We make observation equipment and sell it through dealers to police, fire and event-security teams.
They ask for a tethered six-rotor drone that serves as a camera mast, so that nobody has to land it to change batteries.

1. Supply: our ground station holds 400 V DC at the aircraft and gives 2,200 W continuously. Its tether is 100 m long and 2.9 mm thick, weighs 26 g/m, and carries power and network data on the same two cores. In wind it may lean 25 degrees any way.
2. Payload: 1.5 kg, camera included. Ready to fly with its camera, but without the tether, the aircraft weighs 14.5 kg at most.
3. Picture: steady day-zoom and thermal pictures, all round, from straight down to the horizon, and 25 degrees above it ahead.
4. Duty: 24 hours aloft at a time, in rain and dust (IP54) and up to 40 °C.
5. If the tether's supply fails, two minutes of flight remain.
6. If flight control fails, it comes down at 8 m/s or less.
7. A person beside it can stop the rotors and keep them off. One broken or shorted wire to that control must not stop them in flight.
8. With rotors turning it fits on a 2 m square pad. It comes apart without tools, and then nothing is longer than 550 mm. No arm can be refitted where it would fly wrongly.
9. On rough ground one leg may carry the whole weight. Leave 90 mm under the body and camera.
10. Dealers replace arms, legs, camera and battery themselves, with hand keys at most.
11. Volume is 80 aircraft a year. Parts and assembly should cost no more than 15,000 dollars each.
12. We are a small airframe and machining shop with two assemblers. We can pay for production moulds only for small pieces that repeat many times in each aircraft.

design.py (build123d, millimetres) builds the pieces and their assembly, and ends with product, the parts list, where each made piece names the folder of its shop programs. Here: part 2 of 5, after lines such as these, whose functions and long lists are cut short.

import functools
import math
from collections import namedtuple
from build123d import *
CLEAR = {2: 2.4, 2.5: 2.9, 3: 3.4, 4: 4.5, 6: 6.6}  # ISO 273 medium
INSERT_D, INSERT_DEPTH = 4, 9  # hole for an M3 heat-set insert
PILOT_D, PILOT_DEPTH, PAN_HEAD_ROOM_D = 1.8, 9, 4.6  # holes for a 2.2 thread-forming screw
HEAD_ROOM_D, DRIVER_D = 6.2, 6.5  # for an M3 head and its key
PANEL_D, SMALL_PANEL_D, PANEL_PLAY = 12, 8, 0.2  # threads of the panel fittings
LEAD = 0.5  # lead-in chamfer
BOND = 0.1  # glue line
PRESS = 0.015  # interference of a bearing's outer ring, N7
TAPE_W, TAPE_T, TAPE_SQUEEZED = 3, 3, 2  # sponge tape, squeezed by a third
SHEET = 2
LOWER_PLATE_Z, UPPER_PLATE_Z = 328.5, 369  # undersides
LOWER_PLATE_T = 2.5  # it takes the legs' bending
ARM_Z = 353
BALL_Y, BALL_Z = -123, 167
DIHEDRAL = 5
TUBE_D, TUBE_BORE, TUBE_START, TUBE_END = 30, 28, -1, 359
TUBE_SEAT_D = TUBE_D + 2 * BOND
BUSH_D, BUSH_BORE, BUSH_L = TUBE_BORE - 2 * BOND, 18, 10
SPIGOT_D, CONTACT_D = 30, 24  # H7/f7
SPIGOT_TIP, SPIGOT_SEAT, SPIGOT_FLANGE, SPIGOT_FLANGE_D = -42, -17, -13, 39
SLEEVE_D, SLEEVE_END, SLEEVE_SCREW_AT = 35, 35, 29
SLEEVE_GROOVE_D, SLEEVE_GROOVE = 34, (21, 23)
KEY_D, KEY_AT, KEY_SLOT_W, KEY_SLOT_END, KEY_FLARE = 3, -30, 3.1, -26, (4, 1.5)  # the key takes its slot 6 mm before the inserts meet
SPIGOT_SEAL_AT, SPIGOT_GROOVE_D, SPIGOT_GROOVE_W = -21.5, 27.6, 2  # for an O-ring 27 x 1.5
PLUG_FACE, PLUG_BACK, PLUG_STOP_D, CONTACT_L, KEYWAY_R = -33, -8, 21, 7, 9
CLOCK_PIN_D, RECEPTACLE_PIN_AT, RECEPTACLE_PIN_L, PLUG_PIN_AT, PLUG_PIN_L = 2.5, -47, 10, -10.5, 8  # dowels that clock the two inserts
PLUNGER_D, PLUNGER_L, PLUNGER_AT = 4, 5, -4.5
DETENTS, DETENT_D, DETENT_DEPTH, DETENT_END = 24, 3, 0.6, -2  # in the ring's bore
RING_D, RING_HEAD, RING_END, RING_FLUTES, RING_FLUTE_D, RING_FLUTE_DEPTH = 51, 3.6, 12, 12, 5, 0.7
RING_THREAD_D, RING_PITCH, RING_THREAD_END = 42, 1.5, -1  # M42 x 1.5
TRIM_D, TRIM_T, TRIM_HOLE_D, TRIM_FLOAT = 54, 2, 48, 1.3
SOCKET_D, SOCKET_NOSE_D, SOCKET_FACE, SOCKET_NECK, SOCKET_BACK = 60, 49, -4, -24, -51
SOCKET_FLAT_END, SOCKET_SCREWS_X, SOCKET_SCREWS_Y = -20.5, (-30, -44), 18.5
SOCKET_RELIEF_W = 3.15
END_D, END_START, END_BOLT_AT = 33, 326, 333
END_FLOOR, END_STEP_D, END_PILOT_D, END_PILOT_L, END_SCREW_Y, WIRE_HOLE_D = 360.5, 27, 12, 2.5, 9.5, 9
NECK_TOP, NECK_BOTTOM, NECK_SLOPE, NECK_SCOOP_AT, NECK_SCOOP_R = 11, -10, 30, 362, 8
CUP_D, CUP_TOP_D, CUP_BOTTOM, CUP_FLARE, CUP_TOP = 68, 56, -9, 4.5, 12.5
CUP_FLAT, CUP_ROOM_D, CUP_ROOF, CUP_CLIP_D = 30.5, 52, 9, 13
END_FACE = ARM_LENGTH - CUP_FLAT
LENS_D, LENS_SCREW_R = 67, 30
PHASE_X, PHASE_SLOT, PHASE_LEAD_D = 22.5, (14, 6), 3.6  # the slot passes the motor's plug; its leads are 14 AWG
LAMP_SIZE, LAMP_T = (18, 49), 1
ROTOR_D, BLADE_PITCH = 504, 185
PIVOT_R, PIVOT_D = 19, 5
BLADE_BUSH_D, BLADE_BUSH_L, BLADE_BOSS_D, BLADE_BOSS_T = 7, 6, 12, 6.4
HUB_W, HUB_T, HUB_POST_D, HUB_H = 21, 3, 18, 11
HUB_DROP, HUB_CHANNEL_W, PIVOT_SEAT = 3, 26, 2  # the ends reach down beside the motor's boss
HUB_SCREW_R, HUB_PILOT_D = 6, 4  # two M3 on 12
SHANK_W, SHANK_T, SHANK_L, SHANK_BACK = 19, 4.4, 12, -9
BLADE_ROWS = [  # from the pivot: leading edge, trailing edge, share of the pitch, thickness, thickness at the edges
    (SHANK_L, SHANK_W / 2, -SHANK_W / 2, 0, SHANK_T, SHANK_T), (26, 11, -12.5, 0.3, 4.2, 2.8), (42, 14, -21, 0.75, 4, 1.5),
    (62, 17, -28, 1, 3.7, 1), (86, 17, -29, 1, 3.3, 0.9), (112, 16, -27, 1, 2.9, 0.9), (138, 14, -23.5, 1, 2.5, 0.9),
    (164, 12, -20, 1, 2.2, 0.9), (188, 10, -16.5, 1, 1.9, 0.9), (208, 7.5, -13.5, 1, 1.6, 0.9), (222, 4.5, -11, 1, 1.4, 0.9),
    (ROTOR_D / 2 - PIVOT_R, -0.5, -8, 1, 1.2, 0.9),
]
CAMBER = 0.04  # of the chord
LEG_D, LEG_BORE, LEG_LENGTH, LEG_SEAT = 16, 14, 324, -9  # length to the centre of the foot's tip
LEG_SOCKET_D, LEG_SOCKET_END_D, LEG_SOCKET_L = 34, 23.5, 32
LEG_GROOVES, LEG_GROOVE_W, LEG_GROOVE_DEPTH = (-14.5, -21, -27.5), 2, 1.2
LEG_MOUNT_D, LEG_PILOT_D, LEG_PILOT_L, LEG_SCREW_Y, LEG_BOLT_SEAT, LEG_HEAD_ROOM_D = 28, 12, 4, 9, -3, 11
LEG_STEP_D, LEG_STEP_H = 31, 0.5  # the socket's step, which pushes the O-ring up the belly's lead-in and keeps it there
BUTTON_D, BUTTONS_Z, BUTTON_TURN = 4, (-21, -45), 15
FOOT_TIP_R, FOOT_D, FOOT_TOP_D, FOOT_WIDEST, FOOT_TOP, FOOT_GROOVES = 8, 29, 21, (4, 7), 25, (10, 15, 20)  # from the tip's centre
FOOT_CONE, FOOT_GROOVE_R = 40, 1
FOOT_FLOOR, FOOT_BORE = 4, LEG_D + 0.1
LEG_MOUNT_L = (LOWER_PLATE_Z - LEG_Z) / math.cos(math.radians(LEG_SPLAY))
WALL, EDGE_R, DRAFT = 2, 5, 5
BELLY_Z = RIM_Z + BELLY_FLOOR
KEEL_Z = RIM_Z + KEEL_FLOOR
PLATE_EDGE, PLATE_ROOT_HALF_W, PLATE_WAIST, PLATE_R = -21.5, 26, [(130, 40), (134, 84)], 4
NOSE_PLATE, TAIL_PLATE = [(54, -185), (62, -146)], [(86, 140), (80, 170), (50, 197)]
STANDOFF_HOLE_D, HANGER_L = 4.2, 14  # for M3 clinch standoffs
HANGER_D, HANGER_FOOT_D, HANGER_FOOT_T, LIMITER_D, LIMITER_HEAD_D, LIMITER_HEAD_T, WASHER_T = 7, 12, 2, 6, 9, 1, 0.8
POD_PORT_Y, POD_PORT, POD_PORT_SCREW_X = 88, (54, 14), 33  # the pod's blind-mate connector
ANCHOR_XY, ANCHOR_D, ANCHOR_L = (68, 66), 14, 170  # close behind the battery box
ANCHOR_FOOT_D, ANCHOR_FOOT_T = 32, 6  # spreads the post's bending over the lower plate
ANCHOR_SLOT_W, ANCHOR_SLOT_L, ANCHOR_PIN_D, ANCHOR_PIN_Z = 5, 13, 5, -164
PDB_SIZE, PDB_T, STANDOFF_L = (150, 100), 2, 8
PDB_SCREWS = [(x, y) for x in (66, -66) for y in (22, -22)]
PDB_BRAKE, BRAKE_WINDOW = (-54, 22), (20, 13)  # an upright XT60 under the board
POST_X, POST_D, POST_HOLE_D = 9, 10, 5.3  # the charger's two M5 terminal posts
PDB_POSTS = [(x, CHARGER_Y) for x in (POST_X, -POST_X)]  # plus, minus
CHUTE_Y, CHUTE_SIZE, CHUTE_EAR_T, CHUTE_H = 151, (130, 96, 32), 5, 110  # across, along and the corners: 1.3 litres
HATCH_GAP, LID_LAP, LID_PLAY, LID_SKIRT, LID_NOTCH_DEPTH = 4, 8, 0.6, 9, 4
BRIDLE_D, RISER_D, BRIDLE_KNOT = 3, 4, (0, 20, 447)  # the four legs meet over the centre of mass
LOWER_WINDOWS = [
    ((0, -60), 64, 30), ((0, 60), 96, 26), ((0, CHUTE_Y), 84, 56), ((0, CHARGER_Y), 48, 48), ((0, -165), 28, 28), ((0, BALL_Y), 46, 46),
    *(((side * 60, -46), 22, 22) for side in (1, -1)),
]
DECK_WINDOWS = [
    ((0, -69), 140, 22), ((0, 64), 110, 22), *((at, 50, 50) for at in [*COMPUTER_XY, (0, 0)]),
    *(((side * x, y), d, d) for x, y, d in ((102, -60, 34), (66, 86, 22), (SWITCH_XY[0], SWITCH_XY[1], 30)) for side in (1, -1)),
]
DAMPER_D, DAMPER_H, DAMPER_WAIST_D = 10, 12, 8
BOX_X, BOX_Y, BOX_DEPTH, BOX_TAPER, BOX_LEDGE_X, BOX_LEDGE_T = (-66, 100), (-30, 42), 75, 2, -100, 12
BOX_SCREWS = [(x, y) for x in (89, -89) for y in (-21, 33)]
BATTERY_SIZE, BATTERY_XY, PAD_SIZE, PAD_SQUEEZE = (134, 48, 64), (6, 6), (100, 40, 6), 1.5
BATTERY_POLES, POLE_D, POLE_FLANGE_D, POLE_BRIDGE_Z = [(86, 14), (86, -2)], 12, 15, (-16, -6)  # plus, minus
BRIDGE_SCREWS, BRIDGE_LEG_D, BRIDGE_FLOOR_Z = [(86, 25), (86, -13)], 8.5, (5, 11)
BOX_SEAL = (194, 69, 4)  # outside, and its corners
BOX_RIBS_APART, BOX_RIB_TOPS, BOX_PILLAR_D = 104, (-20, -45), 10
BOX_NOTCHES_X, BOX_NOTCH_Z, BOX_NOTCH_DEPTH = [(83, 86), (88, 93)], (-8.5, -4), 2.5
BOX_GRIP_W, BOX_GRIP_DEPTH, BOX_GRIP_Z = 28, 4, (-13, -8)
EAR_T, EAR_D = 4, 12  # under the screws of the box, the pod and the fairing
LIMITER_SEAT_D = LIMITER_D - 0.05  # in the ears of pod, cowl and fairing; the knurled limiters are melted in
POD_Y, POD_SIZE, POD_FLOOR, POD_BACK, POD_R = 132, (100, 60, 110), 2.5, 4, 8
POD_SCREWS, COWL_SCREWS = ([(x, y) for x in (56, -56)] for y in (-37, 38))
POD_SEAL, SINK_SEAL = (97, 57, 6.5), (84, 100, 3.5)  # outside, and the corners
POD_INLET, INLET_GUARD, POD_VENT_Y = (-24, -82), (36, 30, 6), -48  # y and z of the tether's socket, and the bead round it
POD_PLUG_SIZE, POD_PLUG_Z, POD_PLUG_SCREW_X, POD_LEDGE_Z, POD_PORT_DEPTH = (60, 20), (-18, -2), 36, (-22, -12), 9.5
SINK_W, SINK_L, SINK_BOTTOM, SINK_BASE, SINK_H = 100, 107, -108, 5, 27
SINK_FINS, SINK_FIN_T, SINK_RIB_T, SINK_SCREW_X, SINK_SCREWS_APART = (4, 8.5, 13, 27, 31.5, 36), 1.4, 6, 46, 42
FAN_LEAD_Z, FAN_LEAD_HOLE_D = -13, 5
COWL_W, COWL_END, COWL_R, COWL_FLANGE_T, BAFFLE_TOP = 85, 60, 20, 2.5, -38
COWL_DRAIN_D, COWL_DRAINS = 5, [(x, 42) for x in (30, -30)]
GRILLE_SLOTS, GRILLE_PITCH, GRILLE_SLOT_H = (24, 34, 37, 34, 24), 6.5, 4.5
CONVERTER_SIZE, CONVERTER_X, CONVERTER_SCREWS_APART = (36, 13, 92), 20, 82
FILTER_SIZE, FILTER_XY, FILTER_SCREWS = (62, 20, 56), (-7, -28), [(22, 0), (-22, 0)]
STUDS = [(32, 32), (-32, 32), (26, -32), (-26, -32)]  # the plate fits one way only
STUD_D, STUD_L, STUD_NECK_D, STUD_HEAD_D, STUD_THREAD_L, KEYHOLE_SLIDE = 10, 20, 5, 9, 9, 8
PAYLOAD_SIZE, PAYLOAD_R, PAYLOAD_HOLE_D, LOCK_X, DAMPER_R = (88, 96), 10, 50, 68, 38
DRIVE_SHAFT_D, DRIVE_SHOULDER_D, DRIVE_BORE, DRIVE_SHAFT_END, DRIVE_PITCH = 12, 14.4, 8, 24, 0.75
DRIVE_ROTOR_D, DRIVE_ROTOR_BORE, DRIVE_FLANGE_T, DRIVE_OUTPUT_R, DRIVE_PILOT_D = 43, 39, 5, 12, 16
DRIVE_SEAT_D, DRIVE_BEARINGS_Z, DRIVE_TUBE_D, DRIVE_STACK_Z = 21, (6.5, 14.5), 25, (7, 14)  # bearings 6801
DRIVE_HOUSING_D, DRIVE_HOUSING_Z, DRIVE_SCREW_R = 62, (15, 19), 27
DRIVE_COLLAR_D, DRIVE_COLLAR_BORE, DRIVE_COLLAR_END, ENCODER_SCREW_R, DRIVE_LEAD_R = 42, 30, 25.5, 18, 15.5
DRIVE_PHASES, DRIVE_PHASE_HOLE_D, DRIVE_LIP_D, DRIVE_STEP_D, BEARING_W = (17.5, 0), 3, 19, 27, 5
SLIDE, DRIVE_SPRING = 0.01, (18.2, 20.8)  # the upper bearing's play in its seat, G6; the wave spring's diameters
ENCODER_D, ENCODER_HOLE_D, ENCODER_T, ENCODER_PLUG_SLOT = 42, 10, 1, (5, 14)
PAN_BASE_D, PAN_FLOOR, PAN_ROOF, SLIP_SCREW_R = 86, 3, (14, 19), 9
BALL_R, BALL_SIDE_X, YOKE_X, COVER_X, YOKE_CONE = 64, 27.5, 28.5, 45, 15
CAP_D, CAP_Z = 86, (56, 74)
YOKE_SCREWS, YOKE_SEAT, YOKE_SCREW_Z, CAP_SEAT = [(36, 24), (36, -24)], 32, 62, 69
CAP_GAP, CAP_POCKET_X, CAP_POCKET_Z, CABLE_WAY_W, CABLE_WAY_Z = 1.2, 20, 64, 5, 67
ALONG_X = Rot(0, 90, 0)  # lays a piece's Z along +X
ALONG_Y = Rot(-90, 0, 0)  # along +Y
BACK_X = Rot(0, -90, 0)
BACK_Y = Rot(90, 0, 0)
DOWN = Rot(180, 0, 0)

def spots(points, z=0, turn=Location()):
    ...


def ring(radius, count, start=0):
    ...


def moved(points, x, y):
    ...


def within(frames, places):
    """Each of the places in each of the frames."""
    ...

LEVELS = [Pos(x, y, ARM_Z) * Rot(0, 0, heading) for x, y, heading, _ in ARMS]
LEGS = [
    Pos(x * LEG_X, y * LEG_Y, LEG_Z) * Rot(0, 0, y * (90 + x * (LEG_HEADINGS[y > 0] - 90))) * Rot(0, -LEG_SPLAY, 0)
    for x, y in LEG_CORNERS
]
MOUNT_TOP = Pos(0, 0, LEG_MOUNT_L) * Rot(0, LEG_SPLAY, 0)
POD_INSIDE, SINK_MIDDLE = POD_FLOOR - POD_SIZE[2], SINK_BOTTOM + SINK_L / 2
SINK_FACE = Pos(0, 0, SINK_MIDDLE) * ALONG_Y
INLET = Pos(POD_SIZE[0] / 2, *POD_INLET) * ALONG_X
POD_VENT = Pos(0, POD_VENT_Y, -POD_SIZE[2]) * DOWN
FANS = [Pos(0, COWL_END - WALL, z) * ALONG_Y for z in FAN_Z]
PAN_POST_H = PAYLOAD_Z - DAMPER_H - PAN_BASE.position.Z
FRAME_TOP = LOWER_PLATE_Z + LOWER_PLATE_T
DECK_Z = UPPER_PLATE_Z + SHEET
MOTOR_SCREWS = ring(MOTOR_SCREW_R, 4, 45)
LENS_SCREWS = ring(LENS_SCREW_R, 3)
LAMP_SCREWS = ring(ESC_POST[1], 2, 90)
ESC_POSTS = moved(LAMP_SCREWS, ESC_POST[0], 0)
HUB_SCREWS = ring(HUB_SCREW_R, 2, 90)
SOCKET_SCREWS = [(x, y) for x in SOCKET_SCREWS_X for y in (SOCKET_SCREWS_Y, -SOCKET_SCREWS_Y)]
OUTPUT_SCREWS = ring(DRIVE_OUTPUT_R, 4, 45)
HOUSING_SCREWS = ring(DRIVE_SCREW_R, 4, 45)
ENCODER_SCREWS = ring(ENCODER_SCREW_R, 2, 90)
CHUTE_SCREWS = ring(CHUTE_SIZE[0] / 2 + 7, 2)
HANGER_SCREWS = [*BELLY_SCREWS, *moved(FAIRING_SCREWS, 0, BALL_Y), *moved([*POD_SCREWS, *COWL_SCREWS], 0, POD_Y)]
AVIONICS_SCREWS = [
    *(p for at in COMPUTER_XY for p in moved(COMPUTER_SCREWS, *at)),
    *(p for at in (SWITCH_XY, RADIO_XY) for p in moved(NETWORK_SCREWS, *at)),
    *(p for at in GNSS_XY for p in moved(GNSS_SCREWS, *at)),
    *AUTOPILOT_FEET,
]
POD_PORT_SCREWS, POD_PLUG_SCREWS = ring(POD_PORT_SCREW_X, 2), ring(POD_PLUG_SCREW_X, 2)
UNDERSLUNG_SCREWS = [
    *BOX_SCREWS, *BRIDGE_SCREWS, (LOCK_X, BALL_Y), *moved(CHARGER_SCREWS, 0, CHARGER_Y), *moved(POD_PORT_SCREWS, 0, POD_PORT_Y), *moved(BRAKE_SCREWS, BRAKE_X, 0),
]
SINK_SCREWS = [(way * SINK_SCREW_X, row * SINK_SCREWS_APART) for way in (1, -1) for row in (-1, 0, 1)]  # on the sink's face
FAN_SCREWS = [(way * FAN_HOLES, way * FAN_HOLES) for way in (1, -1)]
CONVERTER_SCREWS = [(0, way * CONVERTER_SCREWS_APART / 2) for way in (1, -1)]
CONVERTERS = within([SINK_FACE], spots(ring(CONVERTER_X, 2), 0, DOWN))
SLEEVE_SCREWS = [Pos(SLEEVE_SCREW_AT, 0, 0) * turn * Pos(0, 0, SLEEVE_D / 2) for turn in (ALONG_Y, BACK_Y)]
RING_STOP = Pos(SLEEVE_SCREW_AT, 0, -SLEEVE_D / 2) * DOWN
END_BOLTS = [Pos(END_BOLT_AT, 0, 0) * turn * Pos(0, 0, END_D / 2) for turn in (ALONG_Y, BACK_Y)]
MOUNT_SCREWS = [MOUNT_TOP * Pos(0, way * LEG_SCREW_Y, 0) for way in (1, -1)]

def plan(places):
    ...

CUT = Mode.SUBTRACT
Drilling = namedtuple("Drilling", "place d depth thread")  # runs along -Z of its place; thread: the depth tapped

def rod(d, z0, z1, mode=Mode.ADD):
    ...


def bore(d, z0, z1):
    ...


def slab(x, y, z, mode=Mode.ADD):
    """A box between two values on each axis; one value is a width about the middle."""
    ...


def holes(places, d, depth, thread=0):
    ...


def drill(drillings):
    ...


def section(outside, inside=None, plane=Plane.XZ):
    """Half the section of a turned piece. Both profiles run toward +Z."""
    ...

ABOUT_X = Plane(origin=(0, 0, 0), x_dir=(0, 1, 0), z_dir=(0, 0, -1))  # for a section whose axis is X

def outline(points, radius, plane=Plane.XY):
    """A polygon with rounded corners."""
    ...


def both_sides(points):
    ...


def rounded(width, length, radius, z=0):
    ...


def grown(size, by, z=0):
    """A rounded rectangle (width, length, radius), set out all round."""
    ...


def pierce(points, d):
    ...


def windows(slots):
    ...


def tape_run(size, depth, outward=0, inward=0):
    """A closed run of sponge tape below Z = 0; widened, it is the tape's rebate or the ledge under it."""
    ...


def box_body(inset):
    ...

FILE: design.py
def make_battery_box():
    (length, width, _), (x, y), middle = BATTERY_SIZE, BATTERY_XY, sum(BOX_Y) / 2
    with BuildPart() as box:
        add(box_body(0))
        with BuildSketch():
            with Locations(((BOX_LEDGE_X + BOX_X[0]) / 2 + 5, middle)):
                RectangleRounded(BOX_X[0] - BOX_LEDGE_X + 10, BOX_Y[1] - BOX_Y[0], EDGE_R)
        extrude(amount=-BOX_LEDGE_T)
        add(box_body(WALL), mode=CUT)
        slab((BOX_LEDGE_X + 8, BOX_X[0] - 1), (BOX_Y[0] + 16, BOX_Y[1] - 16), (WALL - BOX_LEDGE_T, 0), CUT)
        with Locations((-BATTERY_POLES[0][0], middle)):  # a rib that meets the contacts if the box is offered the wrong way round
            slab(2 * WALL, BOX_Y[1] - BOX_Y[0] - EAR_D, (-BOX_LEDGE_T, 0))
        with Locations((x, y)):  # ribs that hold the battery
            with GridLocations(BOX_RIBS_APART, 0, 2, 1):
                slab(WALL, BOX_Y[1] - BOX_Y[0] - WALL, (1 - BOX_DEPTH, BOX_RIB_TOPS[0]))
            slab((BOX_X[0] - x + 2, length / 2 + 12), WALL, (1.5 - BOX_DEPTH, BOX_RIB_TOPS[1]))
            slab(length + 0.8, width + 0.8, (WALL - BOX_DEPTH, 0), CUT)
        with Locations(*BOX_SCREWS[:2]):  # screw pillars
            rod(BOX_PILLAR_D, 1 - BOX_DEPTH, 0)
        slab((BATTERY_POLES[0][0] - 9, BOX_X[1] - 1.5), (BOX_SCREWS[0][1], BOX_SCREWS[1][1]), POLE_BRIDGE_Z)  # bridge for the contacts
        drill(holes(spots(BATTERY_POLES, POLE_BRIDGE_Z[1]), POLE_D + 0.3, POLE_BRIDGE_Z[1] - POLE_BRIDGE_Z[0]))
        slab((BOX_NOTCHES_X[0][0] - WALL, BOX_NOTCHES_X[1][1] + WALL), (BOX_Y[0] + 1, BOX_Y[0] + BOX_NOTCH_DEPTH + WALL), (BOX_NOTCH_Z[0] - WALL, 0))  # behind the notches
        with Locations((0, middle)):  # the seal's ledge and rebate
            add(tape_run(BOX_SEAL, 2 * TAPE_SQUEEZED, 1.2))
            add(tape_run(BOX_SEAL, TAPE_SQUEEZED, 0.2, 0.2), mode=CUT)
        drill(holes(spots(BOX_SCREWS), CLEAR[3], EAR_T))
        drill(holes(spots(BOX_SCREWS, -EAR_T), DRIVER_D, BOX_DEPTH))
        for span in BOX_NOTCHES_X:  # grip notches
            slab(span, (BOX_Y[0], BOX_Y[0] + BOX_NOTCH_DEPTH), BOX_NOTCH_Z, CUT)
        with Locations((BOX_X[1], middle)):  # finger slot
            slab(2 * BOX_GRIP_DEPTH, BOX_GRIP_W, BOX_GRIP_Z, CUT)
    return box.part


def make_contact_bridge():
    """Hangs the battery's two pins from the lower plate, so that the belly comes off without them. Z is from the keel."""
    (x, plus), (_, minus), top = *BATTERY_POLES, LOWER_PLATE_Z - KEEL_Z
    with BuildPart() as bridge:
        with BuildSketch(Plane.XY.offset(BRIDGE_FLOOR_Z[0])):
            with Locations((x, (plus + minus) / 2)):
                SlotCenterToCenter(plus - minus, POLE_FLANGE_D + WALL, rotation=90)
                Rectangle(BRIDGE_LEG_D, BRIDGE_SCREWS[0][1] - BRIDGE_SCREWS[1][1])
            pierce(BATTERY_POLES, POLE_D + 0.3)
        extrude(amount=BRIDGE_FLOOR_Z[1] - BRIDGE_FLOOR_Z[0])
        with Locations(*BRIDGE_SCREWS):
            rod(BRIDGE_LEG_D, BRIDGE_FLOOR_Z[0], top)
        drill(holes(spots(BRIDGE_SCREWS, top), INSERT_D, INSERT_DEPTH))
    return bridge.part


def hanging_ears(points, wall_x):
    """Ears under the belly, from a side wall out to each screw."""
    for x, y in points:
        slab((math.copysign(wall_x, x), x), (y - EAR_D / 2, y + EAR_D / 2), (-EAR_T, 0))
    with Locations(*points):
        rod(EAR_D, -EAR_T, 0)
    drill(holes(spots(points), LIMITER_SEAT_D, EAR_T))


def make_power_pod():
    """The dry box for all that carries 400 V: one gasket closes it against the belly, another against the heat sink."""
    width, length, depth = POD_SIZE
    port_y = POD_PORT_Y - POD_Y
    with BuildPart() as pod:
        for inset, back, levels, mode in ((0, 0, (-depth, 0), Mode.ADD), (WALL, POD_BACK, (POD_INSIDE, -EAR_T), CUT)):
            with BuildSketch(Plane.XY.offset(levels[0])) as level:
                with Locations((0, -back)):
                    Rectangle(width - 2 * inset, length - inset - back, align=(Align.CENTER, Align.MAX))
                fillet(level.vertices().group_by(Axis.Y)[0], POD_R - inset)
            extrude(amount=levels[1] - levels[0], mode=mode)
        fillet([edge for edge in pod.edges().group_by(Axis.Z)[0] if edge.center().Y < -1], 3)
        hanging_ears(POD_SCREWS, width / 2 - 1)
        for place, seal in ((Pos(0, -length / 2), POD_SEAL), (SINK_FACE, SINK_SEAL)):  # the two openings, and their seals' rebates
            with BuildPart(mode=Mode.PRIVATE) as opening:
                extrude(grown(seal, -TAPE_W - 0.2), -POD_BACK)
                add(tape_run(seal, TAPE_SQUEEZED, 0.2, 0.2))
            add(opening.part.moved(place), mode=CUT)
        with Locations(within([SINK_FACE], spots(SINK_SCREWS))):
            slab(2 * (width / 2 - SINK_SCREW_X) - 1, 2 * INSERT_D, (-INSERT_DEPTH - WALL, 0))
        drill(holes(within([SINK_FACE], spots(SINK_SCREWS)), INSERT_D, INSERT_DEPTH))
        for side in (1, -1):  # ledges for the connector
            slab((side * (POD_PLUG_SIZE[0] / 2 + 1), side * (width / 2 - 1)), (port_y - 5, port_y + 5), POD_LEDGE_Z)
        drill(holes(spots(moved(POD_PLUG_SCREWS, 0, port_y), POD_LEDGE_Z[1]), PILOT_D, PILOT_DEPTH))
        drill(holes(spots(moved(FILTER_SCREWS, *FILTER_XY), POD_INSIDE), CLEAR[3], POD_FLOOR))
        add(tape_run(INLET_GUARD, 2).moved(INLET * Pos(0, 0, 1)))
        drill([*holes([INLET], PANEL_D + PANEL_PLAY, WALL), *holes([POD_VENT], PANEL_D + PANEL_PLAY, POD_FLOOR)])
    return pod.part


def make_pod_cowl():
    """The fans blow into its plenum; the baffle sends all their air in at the top of the fins, and it leaves below."""
    depth, baffle = POD_SIZE[2], SINK_H + LEAD
    with BuildPart() as cowl:
        for inset, floor, mode in ((0, -depth, Mode.ADD), (WALL, POD_INSIDE, CUT)):
            with BuildSketch(Plane.XY.offset(floor)) as level:
                with Locations((0, SINK_BASE)):
                    Rectangle(COWL_W - 2 * inset, COWL_END - SINK_BASE - inset, align=(Align.CENTER, Align.MIN))
                fillet(level.vertices().group_by(Axis.Y)[-1], COWL_R - inset)
            extrude(amount=-floor, mode=mode)
        fillet([edge for edge in cowl.edges().group_by(Axis.Z)[0] if edge.center().Y > SINK_BASE + 1], 1.5)
        slab(COWL_W - 2 * WALL, (SINK_BASE, baffle), (-depth, POD_INSIDE), CUT)  # air out
        slab(COWL_W - WALL, (baffle, baffle + WALL), (POD_INSIDE, BAFFLE_TOP))
        drill(holes(spots(COWL_DRAINS, POD_INSIDE), COWL_DRAIN_D, POD_FLOOR))  # drains for the rain that the fans draw in
        for side in (1, -1):
            slab((side * (COWL_W / 2 - 1), side * SINK_W / 2), (SINK_BASE, SINK_BASE + COWL_FLANGE_T), (SINK_BOTTOM, SINK_BOTTOM + SINK_L))
        drill(holes(within([SINK_FACE], spots(SINK_SCREWS, SINK_BASE + COWL_FLANGE_T)), CLEAR[3], COWL_FLANGE_T))
        hanging_ears(COWL_SCREWS, COWL_W / 2 - 1.5)
        for k, slot in enumerate(GRILLE_SLOTS, -(len(GRILLE_SLOTS) // 2)):  # air in
            with Locations(within(FANS, [Pos(0, k * GRILLE_PITCH)])):
                slab(slot, GRILLE_SLOT_H, (0, WALL), CUT)
        drill(holes(within(FANS, spots(FAN_SCREWS, WALL)), CLEAR[3], WALL))
    return cowl.part


FAN_LEAD = Pos(0, SINK_BASE, FAN_LEAD_Z) * ALONG_Y
SINK_HOLES = [
    *holes(within([SINK_FACE], spots(SINK_SCREWS, 0, DOWN)), CLEAR[3], SINK_BASE),
    *holes(within(CONVERTERS, spots(CONVERTER_SCREWS)), 3, 11, 8.5),
    *holes([FAN_LEAD * Pos(0, 0, -SINK_BASE) * DOWN], FAN_LEAD_HOLE_D, SINK_BASE),
]


def heat_sink_section():
    fins = sorted([*((x, SINK_FIN_T) for x in SINK_FINS), (CONVERTER_X, SINK_RIB_T)], reverse=True)
    comb = [p for x, t in fins for p in ((x + t / 2, SINK_BASE), (x + t / 2, SINK_H), (x - t / 2, SINK_H), (x - t / 2, SINK_BASE))]
    return both_sides([(SINK_W / 2, 0), (SINK_W / 2, SINK_BASE), *comb])


def make_heat_sink():
    """The pod's back wall. With 7 litres of air a second, the converters' 80 W warm it by about 27 K."""
    with BuildPart() as sink:
        with BuildSketch(Plane.XY.offset(SINK_BOTTOM)):
            Polygon(*heat_sink_section(), align=None)
        extrude(amount=SINK_L, dir=(0, 0, 1))
        drill(SINK_HOLES)
    return sink.part


def make_battery_pad():
    with BuildPart() as pad:
        extrude(rounded(*PAD_SIZE[:2], 3), PAD_SIZE[2])
    return pad.part


# ---------------------------------------------------------------- frame


def plate_side():
    """The frame plates' edge on the +X side, from the front arm to the rear one."""
    roots = [plan(within([level], spots([(PLATE_EDGE, way * PLATE_ROOT_HALF_W) for way in (-1, 1)]))) for level in LEVELS[:3]]
    return [*roots[0], *((x, -y) for x, y in PLATE_WAIST[::-1]), *roots[1], *PLATE_WAIST, *roots[2]]


FRAME_SCREWS = plan(within(LEVELS, spots(SOCKET_SCREWS)))
BRIDLE_SCREWS = sorted(FRAME_SCREWS, key=lambda at: abs(at[0]))[:4]  # the innermost of each corner socket
BRIDLE_EYES = [Pos(x, y, DECK_Z) * Rot(0, 0, math.degrees(math.atan2(BRIDLE_KNOT[1] - y, -x))) for x, y in BRIDLE_SCREWS]

STANDOFF_HOLES = holes(spots([*HANGER_SCREWS, *PDB_SCREWS, *moved(CHUTE_SCREWS, 0, CHUTE_Y)], LOWER_PLATE_T), STANDOFF_HOLE_D, LOWER_PLATE_T)


@functools.cache
def lower_plate_blank():
    with BuildSketch() as blank:
        add(outline(both_sides([*NOSE_PLATE, *plate_side(), *TAIL_PLATE]), PLATE_R))
        pierce([*FRAME_SCREWS, *plan(within(LEGS, MOUNT_SCREWS)), *moved(STUDS, 0, BALL_Y)], CLEAR[4])
        pierce(UNDERSLUNG_SCREWS, CLEAR[3])
        pierce([ANCHOR_XY], CLEAR[6])
        windows([((0, POD_PORT_Y), *(size + 1 for size in POD_PORT)), *LOWER_WINDOWS])
        with Locations(PDB_BRAKE):
            RectangleRounded(*BRAKE_WINDOW, 2, rotation=90, mode=CUT)
    return blank.sketch


def make_lower_plate():
    with BuildPart() as plate:
        extrude(lower_plate_blank(), LOWER_PLATE_T, dir=(0, 0, 1))
        drill(STANDOFF_HOLES)
    return plate.part


def make_upper_plate():
    with BuildPart() as plate:
        with BuildSketch():
            add(outline(both_sides(plate_side()), PLATE_R))
            with Locations((0, CHUTE_Y)):
                add(grown(CHUTE_SIZE, HATCH_GAP + WALL), mode=CUT)
            pierce(FRAME_SCREWS, CLEAR[4])
            pierce(AVIONICS_SCREWS, CLEAR[3])
            windows(DECK_WINDOWS)
        extrude(amount=SHEET, dir=(0, 0, 1))
    return plate.part


HANGER_TOP = LOWER_PLATE_Z - BELLY_Z
HANGER_STEP = FRAME_TOP - HANGER_L - BELLY_Z - LEAD
HANGER_OUTSIDE = [
    (LIMITER_D, 0, 0.2), (LIMITER_D, WALL), (HANGER_FOOT_D, WALL), (HANGER_FOOT_D, WALL + HANGER_FOOT_T, LEAD),
    (HANGER_D, WALL + HANGER_FOOT_T), (HANGER_D, HANGER_TOP, 0.2),
]
HANGER_INSIDE = [(CLEAR[3], 0), (CLEAR[3], HANGER_STEP), (STANDOFF_HOLE_D + BOND, HANGER_STEP), (STANDOFF_HOLE_D + BOND, HANGER_TOP, 0.3)]


def make_hanger_spacer():
    """Z is from the belly's outer face. Its spigot passes the belly, so the screw's pull closes on metal and the belly only rests on its foot."""
    with BuildPart() as spacer:
        revolve(section(HANGER_OUTSIDE, HANGER_INSIDE), Axis.Z)
    return spacer.part


ANCHOR_OUTSIDE = [(ANCHOR_D, -ANCHOR_L, 1), (ANCHOR_D, -ANCHOR_FOOT_T), (ANCHOR_FOOT_D, -ANCHOR_FOOT_T, LEAD), (ANCHOR_FOOT_D, 0, LEAD)]
ANCHOR_TAP = Drilling(Location(), 6, 20, 16)
ANCHOR_HOLES = holes([Pos(ANCHOR_D / 2, 0, ANCHOR_PIN_Z) * ALONG_X], ANCHOR_PIN_D + 0.1, ANCHOR_D)


def make_tether_anchor():
    """Its fork hangs so low that the tether leans 47 degrees any way before it meets a rear foot."""
    with BuildPart() as anchor:
        revolve(section(ANCHOR_OUTSIDE), Axis.Z)
        slab(ANCHOR_SLOT_W, 2 * ANCHOR_D, (-ANCHOR_L, ANCHOR_SLOT_L - ANCHOR_L), CUT)
        drill([ANCHOR_TAP, *ANCHOR_HOLES])
    return anchor.part


STUD_NECK_Z = (-STUD_L - SHEET - 0.15, -STUD_L)
STUD_OUTSIDE = [
    (STUD_HEAD_D, STUD_NECK_Z[0] - 2, LEAD), (STUD_HEAD_D, STUD_NECK_Z[0]), (STUD_NECK_D, STUD_NECK_Z[0]), (STUD_NECK_D, -STUD_L),
    (STUD_D, -STUD_L), (STUD_D, 0, 0.3), (4, 0), (4, STUD_THREAD_L, LEAD),
]


def make_payload_stud():
    with BuildPart() as stud:
        revolve(section(STUD_OUTSIDE), Axis.Z)
    return stud.part


def make_payload_plate():
    """Quick release: four keyholes slide onto the studs, and a thumb screw through the tab locks them."""
    with BuildPart() as plate:
        with BuildSketch():
            RectangleRounded(*PAYLOAD_SIZE, PAYLOAD_R)
            with Locations((LOCK_X / 2, 0)):
                SlotCenterToCenter(LOCK_X, EAR_D)
            with Locations(*moved(STUDS, 0, KEYHOLE_SLIDE / 2)):
                SlotCenterToCenter(KEYHOLE_SLIDE, STUD_NECK_D + 0.3, rotation=90, mode=CUT)
            pierce(moved(STUDS, 0, KEYHOLE_SLIDE), STUD_HEAD_D + 0.6)
            pierce([*ring(DAMPER_R, 4), (LOCK_X, 0)], CLEAR[3])
            pierce([(0, 0)], PAYLOAD_HOLE_D)
        extrude(amount=SHEET)
    return plate.part


def make_distribution_board():
    with BuildPart() as board:
        with BuildSketch():
            RectangleRounded(*PDB_SIZE, 4)
            pierce(PDB_SCREWS, 3.2)
            pierce(PDB_POSTS, POST_HOLE_D)
        extrude(amount=PDB_T)
    return board.part


# ---------------------------------------------------------------- arms

SOCKET_FLATS = (FRAME_TOP - ARM_Z, UPPER_PLATE_Z - ARM_Z)  # from the arm's root
SOCKET_LEVEL = Rot(0, DIHEDRAL, 0)  # the frame plates, as the socket sees them
SOCKET_OUTSIDE = [(SOCKET_D, SOCKET_BACK, LEAD), (SOCKET_D, SOCKET_NECK, LEAD), (SOCKET_NOSE_D, SOCKET_NECK), (SOCKET_NOSE_D, SOCKET_FACE, LEAD)]
SOCKET_RELIEF = (RING_THREAD_D + 0.4, SPIGOT_SEAT, SPIGOT_SEAT + SOCKET_RELIEF_W)
SOCKET_INSIDE = [
    (CONTACT_D, SOCKET_BACK), (CONTACT_D, SPIGOT_TIP - 1), (SPIGOT_D, SPIGOT_TIP - 1), (SPIGOT_D, SPIGOT_SEAT, 1),
    (RING_THREAD_D, SPIGOT_SEAT), (RING_THREAD_D, SOCKET_FACE, 0.3),
]
SOCKET_HOLES = [
    holes(within([SOCKET_LEVEL], spots(SOCKET_SCREWS, z, turn)), 4, 13, 10) for z, turn in zip(SOCKET_FLATS, (DOWN, Location()))
]
KEY_HOLE = Drilling(SOCKET_LEVEL * Pos(KEY_AT, 0, SOCKET_FLATS[1]), KEY_D - 0.02, 6, 0)
RECEPTACLE_PIN_HOLE = Drilling(SOCKET_LEVEL * Pos(RECEPTACLE_PIN_AT, 0, SOCKET_FLATS[1]), CLOCK_PIN_D - 0.02, RECEPTACLE_PIN_L, 0)


def make_arm_socket():
    with BuildPart() as socket:
        revolve(section(SOCKET_OUTSIDE, SOCKET_INSIDE, ABOUT_X), Axis.X)
        with Locations(ALONG_X):
            bore(*SOCKET_RELIEF)
        with Locations(SOCKET_LEVEL):
            for z in SOCKET_FLATS:
                slab((2 * SOCKET_BACK, SOCKET_FLAT_END), 2 * SOCKET_D, (z, z + math.copysign(20, z)), CUT)
        drill([*SOCKET_HOLES[0], *SOCKET_HOLES[1], KEY_HOLE, RECEPTACLE_PIN_HOLE])
    return socket.part


SPIGOT_OUTSIDE = [
    (SPIGOT_D - 0.04, SPIGOT_TIP, 1), (SPIGOT_D - 0.04, SPIGOT_SEAT), (SPIGOT_FLANGE_D, SPIGOT_SEAT, 0.3), (SPIGOT_FLANGE_D, SPIGOT_FLANGE, 0.3),
    (SLEEVE_D, SPIGOT_FLANGE), (SLEEVE_D, SLEEVE_END, 1),
]
SPIGOT_INSIDE = [
    (CONTACT_D, SPIGOT_TIP, LEAD), (CONTACT_D, PLUG_BACK), (PLUG_STOP_D, PLUG_BACK), (PLUG_STOP_D, TUBE_START),
    (TUBE_SEAT_D, TUBE_START), (TUBE_SEAT_D, SLEEVE_END, LEAD),
]
SPIGOT_GROOVE = (SPIGOT_SEAL_AT - SPIGOT_GROOVE_W / 2, SPIGOT_SEAL_AT + SPIGOT_GROOVE_W / 2)
SPIGOT_HOLES = [*holes(SLEEVE_SCREWS, CLEAR[3], 5), *holes([RING_STOP], CLEAR[4], 5)]
PLUG_PIN_HOLE = Drilling(Pos(PLUG_PIN_AT, 0, SLEEVE_D / 2), CLOCK_PIN_D - 0.02, PLUG_PIN_L, 0)
PLUNGER_HOLE = Drilling(Pos(PLUNGER_AT, 0, SLEEVE_D / 2), PLUNGER_D - 0.02, 8, 0)


def make_arm_spigot():
    flare_l, flare_w = KEY_FLARE
    with BuildPart() as spigot:
        revolve(section(SPIGOT_OUTSIDE, SPIGOT_INSIDE, ABOUT_X), Axis.X)
        with Locations(ALONG_X):
            add(tube(SPIGOT_GROOVE_D, SPIGOT_D, *SPIGOT_GROOVE), mode=CUT)
        with Locations(ALONG_X):
            add(tube(SLEEVE_GROOVE_D, SLEEVE_D + 1, *SLEEVE_GROOVE), mode=CUT)
        with BuildSketch():  # key slot with a flared mouth
            with Locations((SPIGOT_TIP, 0)):
                SlotOverall(2 * (KEY_SLOT_END - SPIGOT_TIP), KEY_SLOT_W)
                mouth = [(0, -KEY_SLOT_W / 2 - flare_w), (flare_l, -KEY_SLOT_W / 2)]
                Polygon(*mouth, *((x, -y) for x, y in mouth[::-1]), align=None)
        extrude(amount=SPIGOT_D, mode=CUT)
        drill([*SPIGOT_HOLES, PLUG_PIN_HOLE, PLUNGER_HOLE])
    return spigot.part


BUSH_OUTSIDE, BUSH_INSIDE = ([(d, -BUSH_L / 2, LEAD), (d, BUSH_L / 2, LEAD)] for d in (BUSH_D, BUSH_BORE))
BUSH_HOLES = [Drilling(turn * Pos(0, 0, BUSH_D / 2), d, 6, 6) for turn, d in ((ALONG_Y, 3), (BACK_Y, 3), (DOWN, 4))]


def make_tube_bush():
    """Bonded into each end of an arm's tube: the sleeves' screws clamp the carbon against it."""
    with BuildPart() as bush:
        revolve(section(BUSH_OUTSIDE, BUSH_INSIDE, ABOUT_X), Axis.X)
        drill(BUSH_HOLES)
    return bush.part


RING_OUTSIDE = [(RING_THREAD_D, SPIGOT_FLANGE, 1), (RING_THREAD_D, RING_HEAD), (RING_D, RING_HEAD, LEAD), (RING_D, RING_END, 1.5)]
RING_INSIDE = [(SLEEVE_D + 0.3, SPIGOT_FLANGE, LEAD), (SLEEVE_D + 0.3, RING_END, LEAD)]
RING_FLUTE_R = (RING_D + RING_FLUTE_D) / 2 - RING_FLUTE_DEPTH
DETENT_R = (RING_INSIDE[0][0] - DETENT_D) / 2 + DETENT_DEPTH


def make_lock_ring():
    """It clamps the spigot's flange metal to metal, and clicks over the spigot's ball plunger, which keeps it from running back."""
    with BuildPart() as lock:
        revolve(section(RING_OUTSIDE, RING_INSIDE), Axis.Z)
        with PolarLocations(RING_FLUTE_R, RING_FLUTES):
            bore(RING_FLUTE_D, RING_HEAD, RING_END)
        with PolarLocations(DETENT_R, DETENTS):
            bore(DETENT_D, SPIGOT_FLANGE, DETENT_END)
    return lock.part


TRIM_OUTSIDE = [(TRIM_HOLE_D - 2 * BOND, -WALL, 0.3), (TRIM_HOLE_D - 2 * BOND, BOND), (TRIM_D, BOND), (TRIM_D, TRIM_T, LEAD)]
TRIM_INSIDE = [(RING_THREAD_D + 2 * TRIM_FLOAT, -WALL), (RING_THREAD_D + 2 * TRIM_FLOAT, TRIM_T, 0.3)]


def make_trim_ring():
    """It floats round the lock ring, so the formed shell need not be true; a sponge washer on the socket seals behind it."""
    with BuildPart() as trim:
        revolve(section(TRIM_OUTSIDE, TRIM_INSIDE), Axis.Z)
    return trim.part


END_OUTSIDE = [(END_D, END_START, LEAD), (END_D, END_FACE), (END_PILOT_D - 0.04, END_FACE), (END_PILOT_D - 0.04, END_FACE + END_PILOT_L, 0.3)]
END_INSIDE = [
    (TUBE_SEAT_D, END_START, 0.3), (TUBE_SEAT_D, TUBE_END), (END_STEP_D, TUBE_END), (END_STEP_D, END_FLOOR),
    (WIRE_HOLE_D, END_FLOOR, LEAD), (WIRE_HOLE_D, END_FACE + END_PILOT_L),
]
END_HOLES = [
    *holes(END_BOLTS[:1], CLEAR[3], END_D),
    *holes([Pos(END_FACE, way * END_SCREW_Y, 0) * ALONG_X for way in (1, -1)], CLEAR[3], END_FACE - END_FLOOR),
]


def make_arm_end():
    top = END_D / 2 + 1
    with BuildPart() as end:
        revolve(section(END_OUTSIDE, END_INSIDE, ABOUT_X), Axis.X)
        with BuildSketch(Plane.XZ):  # the slope above the neck, and the scoop below it
            Polygon((END_FACE - (top - NECK_TOP) / math.tan(math.radians(NECK_SLOPE)), top), (END_FACE, NECK_TOP), (END_FACE, top), align=None)
            with Locations((END_FACE, NECK_BOTTOM - NECK_SCOOP_R)):
                SlotOverall(2 * (END_FACE - NECK_SCOOP_AT), 2 * NECK_SCOOP_R)
        extrude(amount=END_D, both=True, mode=CUT)
        drill(END_HOLES)
    return end.part


CUP_OUTSIDE = [(CUP_D, CUP_BOTTOM, LEAD), (CUP_D, CUP_FLARE - 2), (CUP_D - 1.6, CUP_FLARE + 0.5), (CUP_TOP_D + 1.6, CUP_TOP - 2.5), (CUP_TOP_D, CUP_TOP)]
CUP_INSIDE = [(CUP_ROOM_D, CUP_BOTTOM, LEAD), (CUP_ROOM_D, CUP_ROOF), (CUP_CLIP_D, CUP_ROOF), (CUP_CLIP_D, CUP_TOP)]
CUP_SIDE_HOLES = [
    *holes([Pos(-CUP_FLAT, 0, 0) * BACK_X], END_PILOT_D, 7),
    *holes([Pos(-CUP_FLAT, way * END_SCREW_Y, 0) * BACK_X for way in (1, -1)], 3, 9, 7.5),
]
CUP_HOLES = [
    *holes(spots(MOTOR_SCREWS, CUP_TOP), CLEAR[3], CUP_TOP - CUP_ROOF),
    *holes(spots(ESC_POSTS, CUP_TOP), 2.5, 6, 4.5),
    *holes(spots(LENS_SCREWS, CUP_BOTTOM, DOWN), 2.5, 8, 6),
]


def phase_slot(z, depth):
    with BuildSketch(Plane.XY.offset(z)) as slot:
        with Locations((PHASE_X, 0)):
            SlotOverall(*PHASE_SLOT, rotation=90)
    extrude(slot.sketch, depth, mode=CUT)


def make_motor_cup():
    with BuildPart() as cup:
        revolve(section(CUP_OUTSIDE, CUP_INSIDE), Axis.Z)
        slab((-CUP_D, -CUP_FLAT), CUP_D, CUP_D, CUT)
        drill([*CUP_SIDE_HOLES, *CUP_HOLES])
        phase_slot(CUP_ROOF, CUP_TOP - CUP_ROOF)
    return cup.part


def make_lamp_lens():
    with BuildPart() as lens:
        with BuildSketch():
            Circle(LENS_D / 2)
            split(bisect_by=Plane.YZ.offset(0.2 - CUP_FLAT))
            pierce(LENS_SCREWS, CLEAR[2.5])
            pierce([(3 - CUP_ROOM_D / 2, 0)], 2)  # drain, on the low side
        extrude(amount=SHEET)
    return lens.part


def make_lamp_board():
    with BuildPart() as board:
        with BuildSketch():
            SlotOverall(LAMP_SIZE[1], LAMP_SIZE[0], rotation=90)
            pierce(LAMP_SCREWS, 2.7)
        extrude(amount=LAMP_T)
    return board.part


PIVOT_SHOULDER_L, PIVOT_THREAD_L = HUB_H + SHEET - HUB_T + PIVOT_SEAT, HUB_T + HUB_DROP - PIVOT_SEAT
HUB_HOLES = [
    *holes(spots(HUB_SCREWS, HUB_H), CLEAR[3], HUB_H),
    *holes(spots([(0, 0)], HUB_H), HUB_PILOT_D, HUB_H),
    *holes(spots(ring(PIVOT_R, 2), HUB_T), PIVOT_D, PIVOT_SEAT),
    *holes(spots(ring(PIVOT_R, 2), HUB_T - PIVOT_SEAT), 4, PIVOT_THREAD_L, PIVOT_THREAD_L),
]
HUB_CAP_HOLES = holes(spots(ring(PIVOT_R, 2), SHEET), PIVOT_D, SHEET)


def make_propeller_hub():
    with BuildPart() as hub:
        with BuildSketch(Plane.XY.offset(-HUB_DROP)):
            SlotCenterToCenter(2 * PIVOT_R, HUB_W)
        extrude(amount=HUB_DROP + HUB_T)
        slab(HUB_CHANNEL_W, HUB_W, (-HUB_DROP, 0), CUT)
        rod(HUB_POST_D, HUB_T, HUB_H)
        drill(HUB_HOLES)
    return hub.part


def hub_cap_blank():
    with BuildSketch() as blank:
        SlotCenterToCenter(2 * PIVOT_R, HUB_W)
        pierce(HUB_SCREWS, CLEAR[3])
    return blank.sketch


def make_hub_cap():
    """Hub and cap both bear on a pivot's shoulder, so its thread takes none of the blade's pull."""
    with BuildPart() as cap:
        extrude(hub_cap_blank(), SHEET, dir=(0, 0, 1))
        drill(HUB_CAP_HOLES)
    return cap.part


def blade_line(row, hand, side, past=0):
    """Points across a blade's section from its leading edge: the upper face (side 1), the camber line (0) or the lower face (-1)."""
    x, lead, trail, share, thick, edge = row
    slope, points = share * BLADE_PITCH / (2 * math.pi * (x + PIVOT_R)), []
    for k in range(9):
        y = lead + past + (trail - lead - 2 * past) * k / 8
        u = (lead - y) / (lead - trail)
        swell = 6.75 * u * (1 - u) ** 2
        z = slope * y + share * CAMBER * (lead - trail) * (4 * u * (1 - u) - 0.6) + side * (edge + (thick - edge) * (swell + 4 * u * (1 - u)) / 2) / 2
        points.append(Vector(x, hand * y, z))
    return points


def blade_edge(points):
    return Edge.make_spline(points, parameters=list(range(len(points))))


def blade(hand):
    """A folding blade about its pivot; hand 1 turns anticlockwise. At 6,000 rpm it pulls 1.3 kN, which is 29 MPa on its bush."""
    sections = []
    for row in BLADE_ROWS:
        upper, lower = blade_line(row, hand, 1), blade_line(row, hand, -1)[::-1]
        sections.append(Face(Wire([blade_edge(upper), Edge.make_line(upper[-1], lower[0]), blade_edge(lower), Edge.make_line(lower[-1], upper[0])])))
    with BuildPart() as part:
        loft(sections)
        rod(SHANK_W, -SHANK_T / 2, SHANK_T / 2)
        slab((0, SHANK_L), SHANK_W, SHANK_T)
        rod(BLADE_BOSS_D, -BLADE_BOSS_T / 2, BLADE_BOSS_T / 2)
        slab((-SHANK_W, SHANK_BACK), SHANK_W, SHANK_T, CUT)  # flat for the gate
        bore(BLADE_BUSH_D - 0.04, -SHANK_T, SHANK_T)
    return part.part


def make_blade_ccw():
    return blade(1)


def make_blade_cw():
    return blade(-1)


# ---------------------------------------------------------------- legs

MOUNT_BAR_L = LEG_MOUNT_L + 8
LEG_PILOT_END = LEG_STEP_H + LEG_PILOT_L
MOUNT_OUTSIDE = [(LEG_MOUNT_D, LEG_STEP_H, LEAD), (LEG_MOUNT_D, MOUNT_BAR_L)]
MOUNT_PILOT = (LEG_PILOT_D, LEG_PILOT_END + LEAD)
MOUNT_BOLT_HOLE = Drilling(DOWN, 6, 23, 19.5)
MOUNT_HOLES = holes(MOUNT_SCREWS, 4, 12.5, 10)


def make_leg_mount():
    with BuildPart() as mount:
        revolve(section(MOUNT_OUTSIDE), Axis.Z)
        split(bisect_by=Plane(MOUNT_TOP), keep=Keep.BOTTOM)
        bore(MOUNT_PILOT[0], 0, MOUNT_PILOT[1])
        drill([MOUNT_BOLT_HOLE, *MOUNT_HOLES])
    return mount.part


def leg_socket_d(z):
    return LEG_SOCKET_D + (LEG_SOCKET_D - LEG_SOCKET_END_D) * z / LEG_SOCKET_L


LEG_SOCKET_OUTSIDE = [
    (LEG_SOCKET_END_D, -LEG_SOCKET_L, 1), (LEG_SOCKET_D, 0, LEAD), (LEG_STEP_D, 0), (LEG_STEP_D, LEG_STEP_H),
    (LEG_PILOT_D - 0.04, LEG_STEP_H), (LEG_PILOT_D - 0.04, LEG_PILOT_END, LEAD),
]
LEG_SOCKET_INSIDE = [
    (LEG_D + 0.1, -LEG_SOCKET_L, 1), (LEG_D + 0.1, LEG_SEAT), (LEG_HEAD_ROOM_D, LEG_SEAT), (LEG_HEAD_ROOM_D, LEG_BOLT_SEAT),
    (CLEAR[6], LEG_BOLT_SEAT), (CLEAR[6], LEG_PILOT_END),
]
LEG_SOCKET_GROOVES = [(round(leg_socket_d(z) - 2 * LEG_GROOVE_DEPTH, 1), z - LEG_GROOVE_W / 2, z + LEG_GROOVE_W / 2) for z in LEG_GROOVES]
LEG_SOCKET_HOLES = holes([Pos(LEG_SOCKET_D / 2 - 2, 0, BUTTONS_Z[0] - 0.15) * ALONG_X], BUTTON_D + 0.5, 9)  # the button springs out before the tube bottoms


def make_leg_socket():
    with BuildPart() as socket:
        revolve(section(LEG_SOCKET_OUTSIDE, LEG_SOCKET_INSIDE), Axis.Z)
        for d, z0, z1 in LEG_SOCKET_GROOVES:
            revolve(section([(LEG_SOCKET_D, z0), (LEG_SOCKET_D, z1)], [(d, z0), (d, z1)]), Axis.Z, mode=CUT)
        drill(LEG_SOCKET_HOLES)
    return socket.part


def foot_body():
    """About the centre of its round tip."""
    tip = Vector(FOOT_TIP_R, 0).rotate(Axis.Z, -FOOT_CONE)
    taper = (FOOT_TOP_D - FOOT_D) / 2 / (FOOT_TOP - FOOT_WIDEST[1])
    with BuildPart() as body:
        with BuildSketch(Plane.XZ):
            with BuildLine():
                RadiusArc((0, -FOOT_TIP_R), tip, -FOOT_TIP_R)
                Polyline(tip, *((FOOT_D / 2, z) for z in FOOT_WIDEST), (FOOT_TOP_D / 2, FOOT_TOP), (0, FOOT_TOP), (0, -FOOT_TIP_R))
            make_face()
            with Locations(*((FOOT_D / 2 + taper * (z - FOOT_WIDEST[1]), z) for z in FOOT_GROOVES)):
                Circle(FOOT_GROOVE_R, mode=CUT)
        revolve(axis=Axis.Z)
    return body.part


def make_foot():
    with BuildPart() as foot:
        add(foot_body())
        bore(FOOT_BORE, FOOT_FLOOR, FOOT_TOP)
    return foot.part


# ---------------------------------------------------------------- camera

SPACER_Z, SHAFT_THREAD_Z = (z + BEARING_W for z in DRIVE_BEARINGS_Z)
SHAFT_OUTSIDE = [
    (DRIVE_PILOT_D - 0.1, -1.5, 0.3), (DRIVE_PILOT_D - 0.1, 0), (DRIVE_ROTOR_D, 0, 0.3), (DRIVE_ROTOR_D, 2), (DRIVE_ROTOR_BORE - 0.06, 2),
    (DRIVE_ROTOR_BORE - 0.06, DRIVE_FLANGE_T, LEAD), (DRIVE_SHOULDER_D, DRIVE_FLANGE_T), (DRIVE_SHOULDER_D, DRIVE_BEARINGS_Z[0]), (DRIVE_SHAFT_D, DRIVE_BEARINGS_Z[0]),
    (DRIVE_SHAFT_D, DRIVE_SHAFT_END, LEAD),
]
SHAFT_INSIDE = [(DRIVE_BORE, -1.5, LEAD), (DRIVE_BORE, DRIVE_SHAFT_END, 0.3)]
SHAFT_HOLES = holes(spots(OUTPUT_SCREWS, 0, DOWN), 3, DRIVE_FLANGE_T, DRIVE_FLANGE_T)


def make_drive_shaft():
    with BuildPart() as shaft:
        revolve(section(SHAFT_OUTSIDE, SHAFT_INSIDE), Axis.Z)
        drill(SHAFT_HOLES)
    return shaft.part

HOUSING_OUTSIDE = [
    (DRIVE_TUBE_D - 0.06, DRIVE_BEARINGS_Z[0] - 0.9, 0.3), (DRIVE_TUBE_D - 0.06, DRIVE_STACK_Z[1]), (DRIVE_STEP_D, DRIVE_STACK_Z[1]), (DRIVE_STEP_D, DRIVE_HOUSING_Z[0]),
    (DRIVE_HOUSING_D, DRIVE_HOUSING_Z[0], LEAD), (DRIVE_HOUSING_D, DRIVE_HOUSING_Z[1], LEAD), (DRIVE_COLLAR_D, DRIVE_HOUSING_Z[1]),
    (DRIVE_COLLAR_D, DRIVE_COLLAR_END, 0.3),
]
HOUSING_INSIDE = [
    (DRIVE_LIP_D, DRIVE_BEARINGS_Z[0] - 0.9), (DRIVE_LIP_D, DRIVE_BEARINGS_Z[0]),
    (DRIVE_SEAT_D - PRESS, DRIVE_BEARINGS_Z[0]), (DRIVE_SEAT_D - PRESS, SPACER_Z),
    (DRIVE_SEAT_D + SLIDE, SPACER_Z + LEAD), (DRIVE_SEAT_D + SLIDE, SHAFT_THREAD_Z, LEAD),
    (DRIVE_COLLAR_BORE, SHAFT_THREAD_Z), (DRIVE_COLLAR_BORE, DRIVE_COLLAR_END, 0.3),
]
HOUSING_HOLES = [
    *holes(spots(HOUSING_SCREWS, DRIVE_HOUSING_Z[1]), 3, 4, 4),
    *holes(spots(ENCODER_SCREWS, DRIVE_COLLAR_END), 2, 8, 6),
    *holes(spots([DRIVE_PHASES], DRIVE_COLLAR_END), DRIVE_PHASE_HOLE_D, DRIVE_COLLAR_END - DRIVE_HOUSING_Z[0]),  # motor leads
]


def make_drive_housing():
    """The lower bearing is pressed against its lip; the upper one slides, greased, on the wave spring that preloads the pair back to back."""
    with BuildPart() as housing:
        revolve(section(HOUSING_OUTSIDE, HOUSING_INSIDE), Axis.Z)
        drill(HOUSING_HOLES)
    return housing.part


SPACER_L = DRIVE_BEARINGS_Z[1] - SPACER_Z
SHAFT_SPACER_OUTSIDE = [(DRIVE_SHOULDER_D, 0), (DRIVE_SHOULDER_D, SPACER_L)]
SHAFT_SPACER_INSIDE = [(DRIVE_SHAFT_D + 0.1, 0), (DRIVE_SHAFT_D + 0.1, SPACER_L)]


def make_shaft_spacer():
    """The nut clamps it between the two inner rings; 0.1 mm on its length is 1.5 N on the preload."""
    with BuildPart() as spacer:
        revolve(section(SHAFT_SPACER_OUTSIDE, SHAFT_SPACER_INSIDE), Axis.Z)
    return spacer.part


def make_encoder_board():
    with BuildPart() as board:
        with BuildSketch():
            Circle(ENCODER_D / 2)
            pierce([(0, 0)], ENCODER_HOLE_D)
            pierce(ENCODER_SCREWS, 2.2)
            pierce([DRIVE_PHASES], DRIVE_PHASE_HOLE_D)  # motor leads
        extrude(amount=ENCODER_T)
    return board.part


def make_pan_base():
    """Z is from the back of the pan housing's flange."""
    skirt, tower = DRIVE_HOUSING_D + 0.6, DRIVE_COLLAR_D + 1.5
    drop = 1 - DRIVE_HOUSING_Z[1]
    with BuildPart() as base:
        outside = [(skirt + 4, drop), (skirt + 4, 0), (PAN_BASE_D, 0), (PAN_BASE_D, PAN_FLOOR), (tower + 3.6, PAN_FLOOR), (tower + 3.6, PAN_ROOF[1], 1)]
        inside = [(skirt, drop, LEAD), (skirt, 0), (tower, 0, LEAD), (tower, PAN_ROOF[0]), (DRIVE_BORE + 2, PAN_ROOF[0]), (DRIVE_BORE + 2, PAN_ROOF[1])]
        revolve(section(outside, inside), Axis.Z)
        with PolarLocations(DAMPER_R, 4):
            rod(DAMPER_D - 0.4, 0, PAN_POST_H)
            slab((tower / 2 + 1 - DAMPER_R, 0), 3, (1, PAN_ROOF[1] - 2))
        drill(holes(spots(ring(DAMPER_R, 4), PAN_POST_H), INSERT_D, INSERT_DEPTH))
        drill(holes(spots(HOUSING_SCREWS, PAN_FLOOR), CLEAR[3], PAN_FLOOR))
        drill(holes(spots(ring(SLIP_SCREW_R, 2, 90), PAN_ROOF[1]), PILOT_D, 5))
        with Locations((-DRIVE_LEAD_R, 0)):  # for the encoder's plug
            slab(*ENCODER_PLUG_SLOT, PAN_ROOF, CUT)
        drill(holes(spots(YOKE_SCREWS, PAN_FLOOR), DRIVER_D + 1.5, PAN_FLOOR))  # for the yoke screws' key
    return base.part


def yoke_body(inset):
    """The ball's sphere, which runs out upward into a cone."""
    r = BALL_R - inset
    touch = Vector(r, 0).rotate(Axis.Z, YOKE_CONE)
    top = (touch.X - (CAP_Z[1] - touch.Y) * math.tan(math.radians(YOKE_CONE)), CAP_Z[1])
    with BuildPart() as body:
        with BuildSketch(Plane.YZ):
            with BuildLine():
                RadiusArc((0, -r), touch, -r)
                Polyline(touch, top, (0, CAP_Z[1]), (0, -r))
            make_face()
        revolve(axis=Axis.Z)
    return body.part


def sideways(points, x):
    """Places on a plane beside the ball, their Z toward +X."""
    return [Pos(x, y, z) * ALONG_X for y, z in points]


def make_yoke_cap():
    with BuildPart() as cap:
        add(yoke_body(0))
        slab((YOKE_X, BALL_R), 2 * BALL_R, CAP_Z, Mode.INTERSECT)
        rod(CAP_D, *CAP_Z)
        Sphere(BALL_R + CAP_GAP, mode=CUT)
        with BuildSketch(Plane.XY.offset(CAP_Z[1])):  # lightening pocket
            Circle(CAP_D / 2 - 3)
            Circle(DRIVE_ROTOR_D / 2 + 2, mode=CUT)
            split(bisect_by=Plane.YZ.offset(CAP_POCKET_X), keep=Keep.BOTTOM)
        extrude(amount=CAP_POCKET_Z - CAP_Z[1], mode=CUT)
        bore(DRIVE_PILOT_D + 0.1, CAP_Z[1] - 2, CAP_Z[1])
        slab((-DRIVE_BORE / 2, COVER_X - 3), CABLE_WAY_W, (CABLE_WAY_Z, CAP_Z[1]), CUT)  # cable way
        slab((YOKE_X + 3, COVER_X - 3), CABLE_WAY_W, CAP_Z, CUT)
        drill(holes(spots([(6 - CAP_D / 2, 0)], CAP_POCKET_Z), 3, CAP_POCKET_Z - CAP_Z[0]))  # drain
        drill(holes(spots(OUTPUT_SCREWS, CAP_Z[1]), CLEAR[3], CAP_Z[1] - CAP_SEAT))
        drill(holes(spots(OUTPUT_SCREWS, CAP_SEAT), HEAD_ROOM_D, CAP_SEAT - CAP_Z[0]))
        drill(holes(spots(YOKE_SCREWS, CAP_Z[1]), HEAD_ROOM_D, CAP_Z[1] - YOKE_SCREW_Z))
        drill(holes(spots(YOKE_SCREWS, YOKE_SCREW_Z), CLEAR[3], YOKE_SCREW_Z - CAP_Z[0]))
    return cap.part
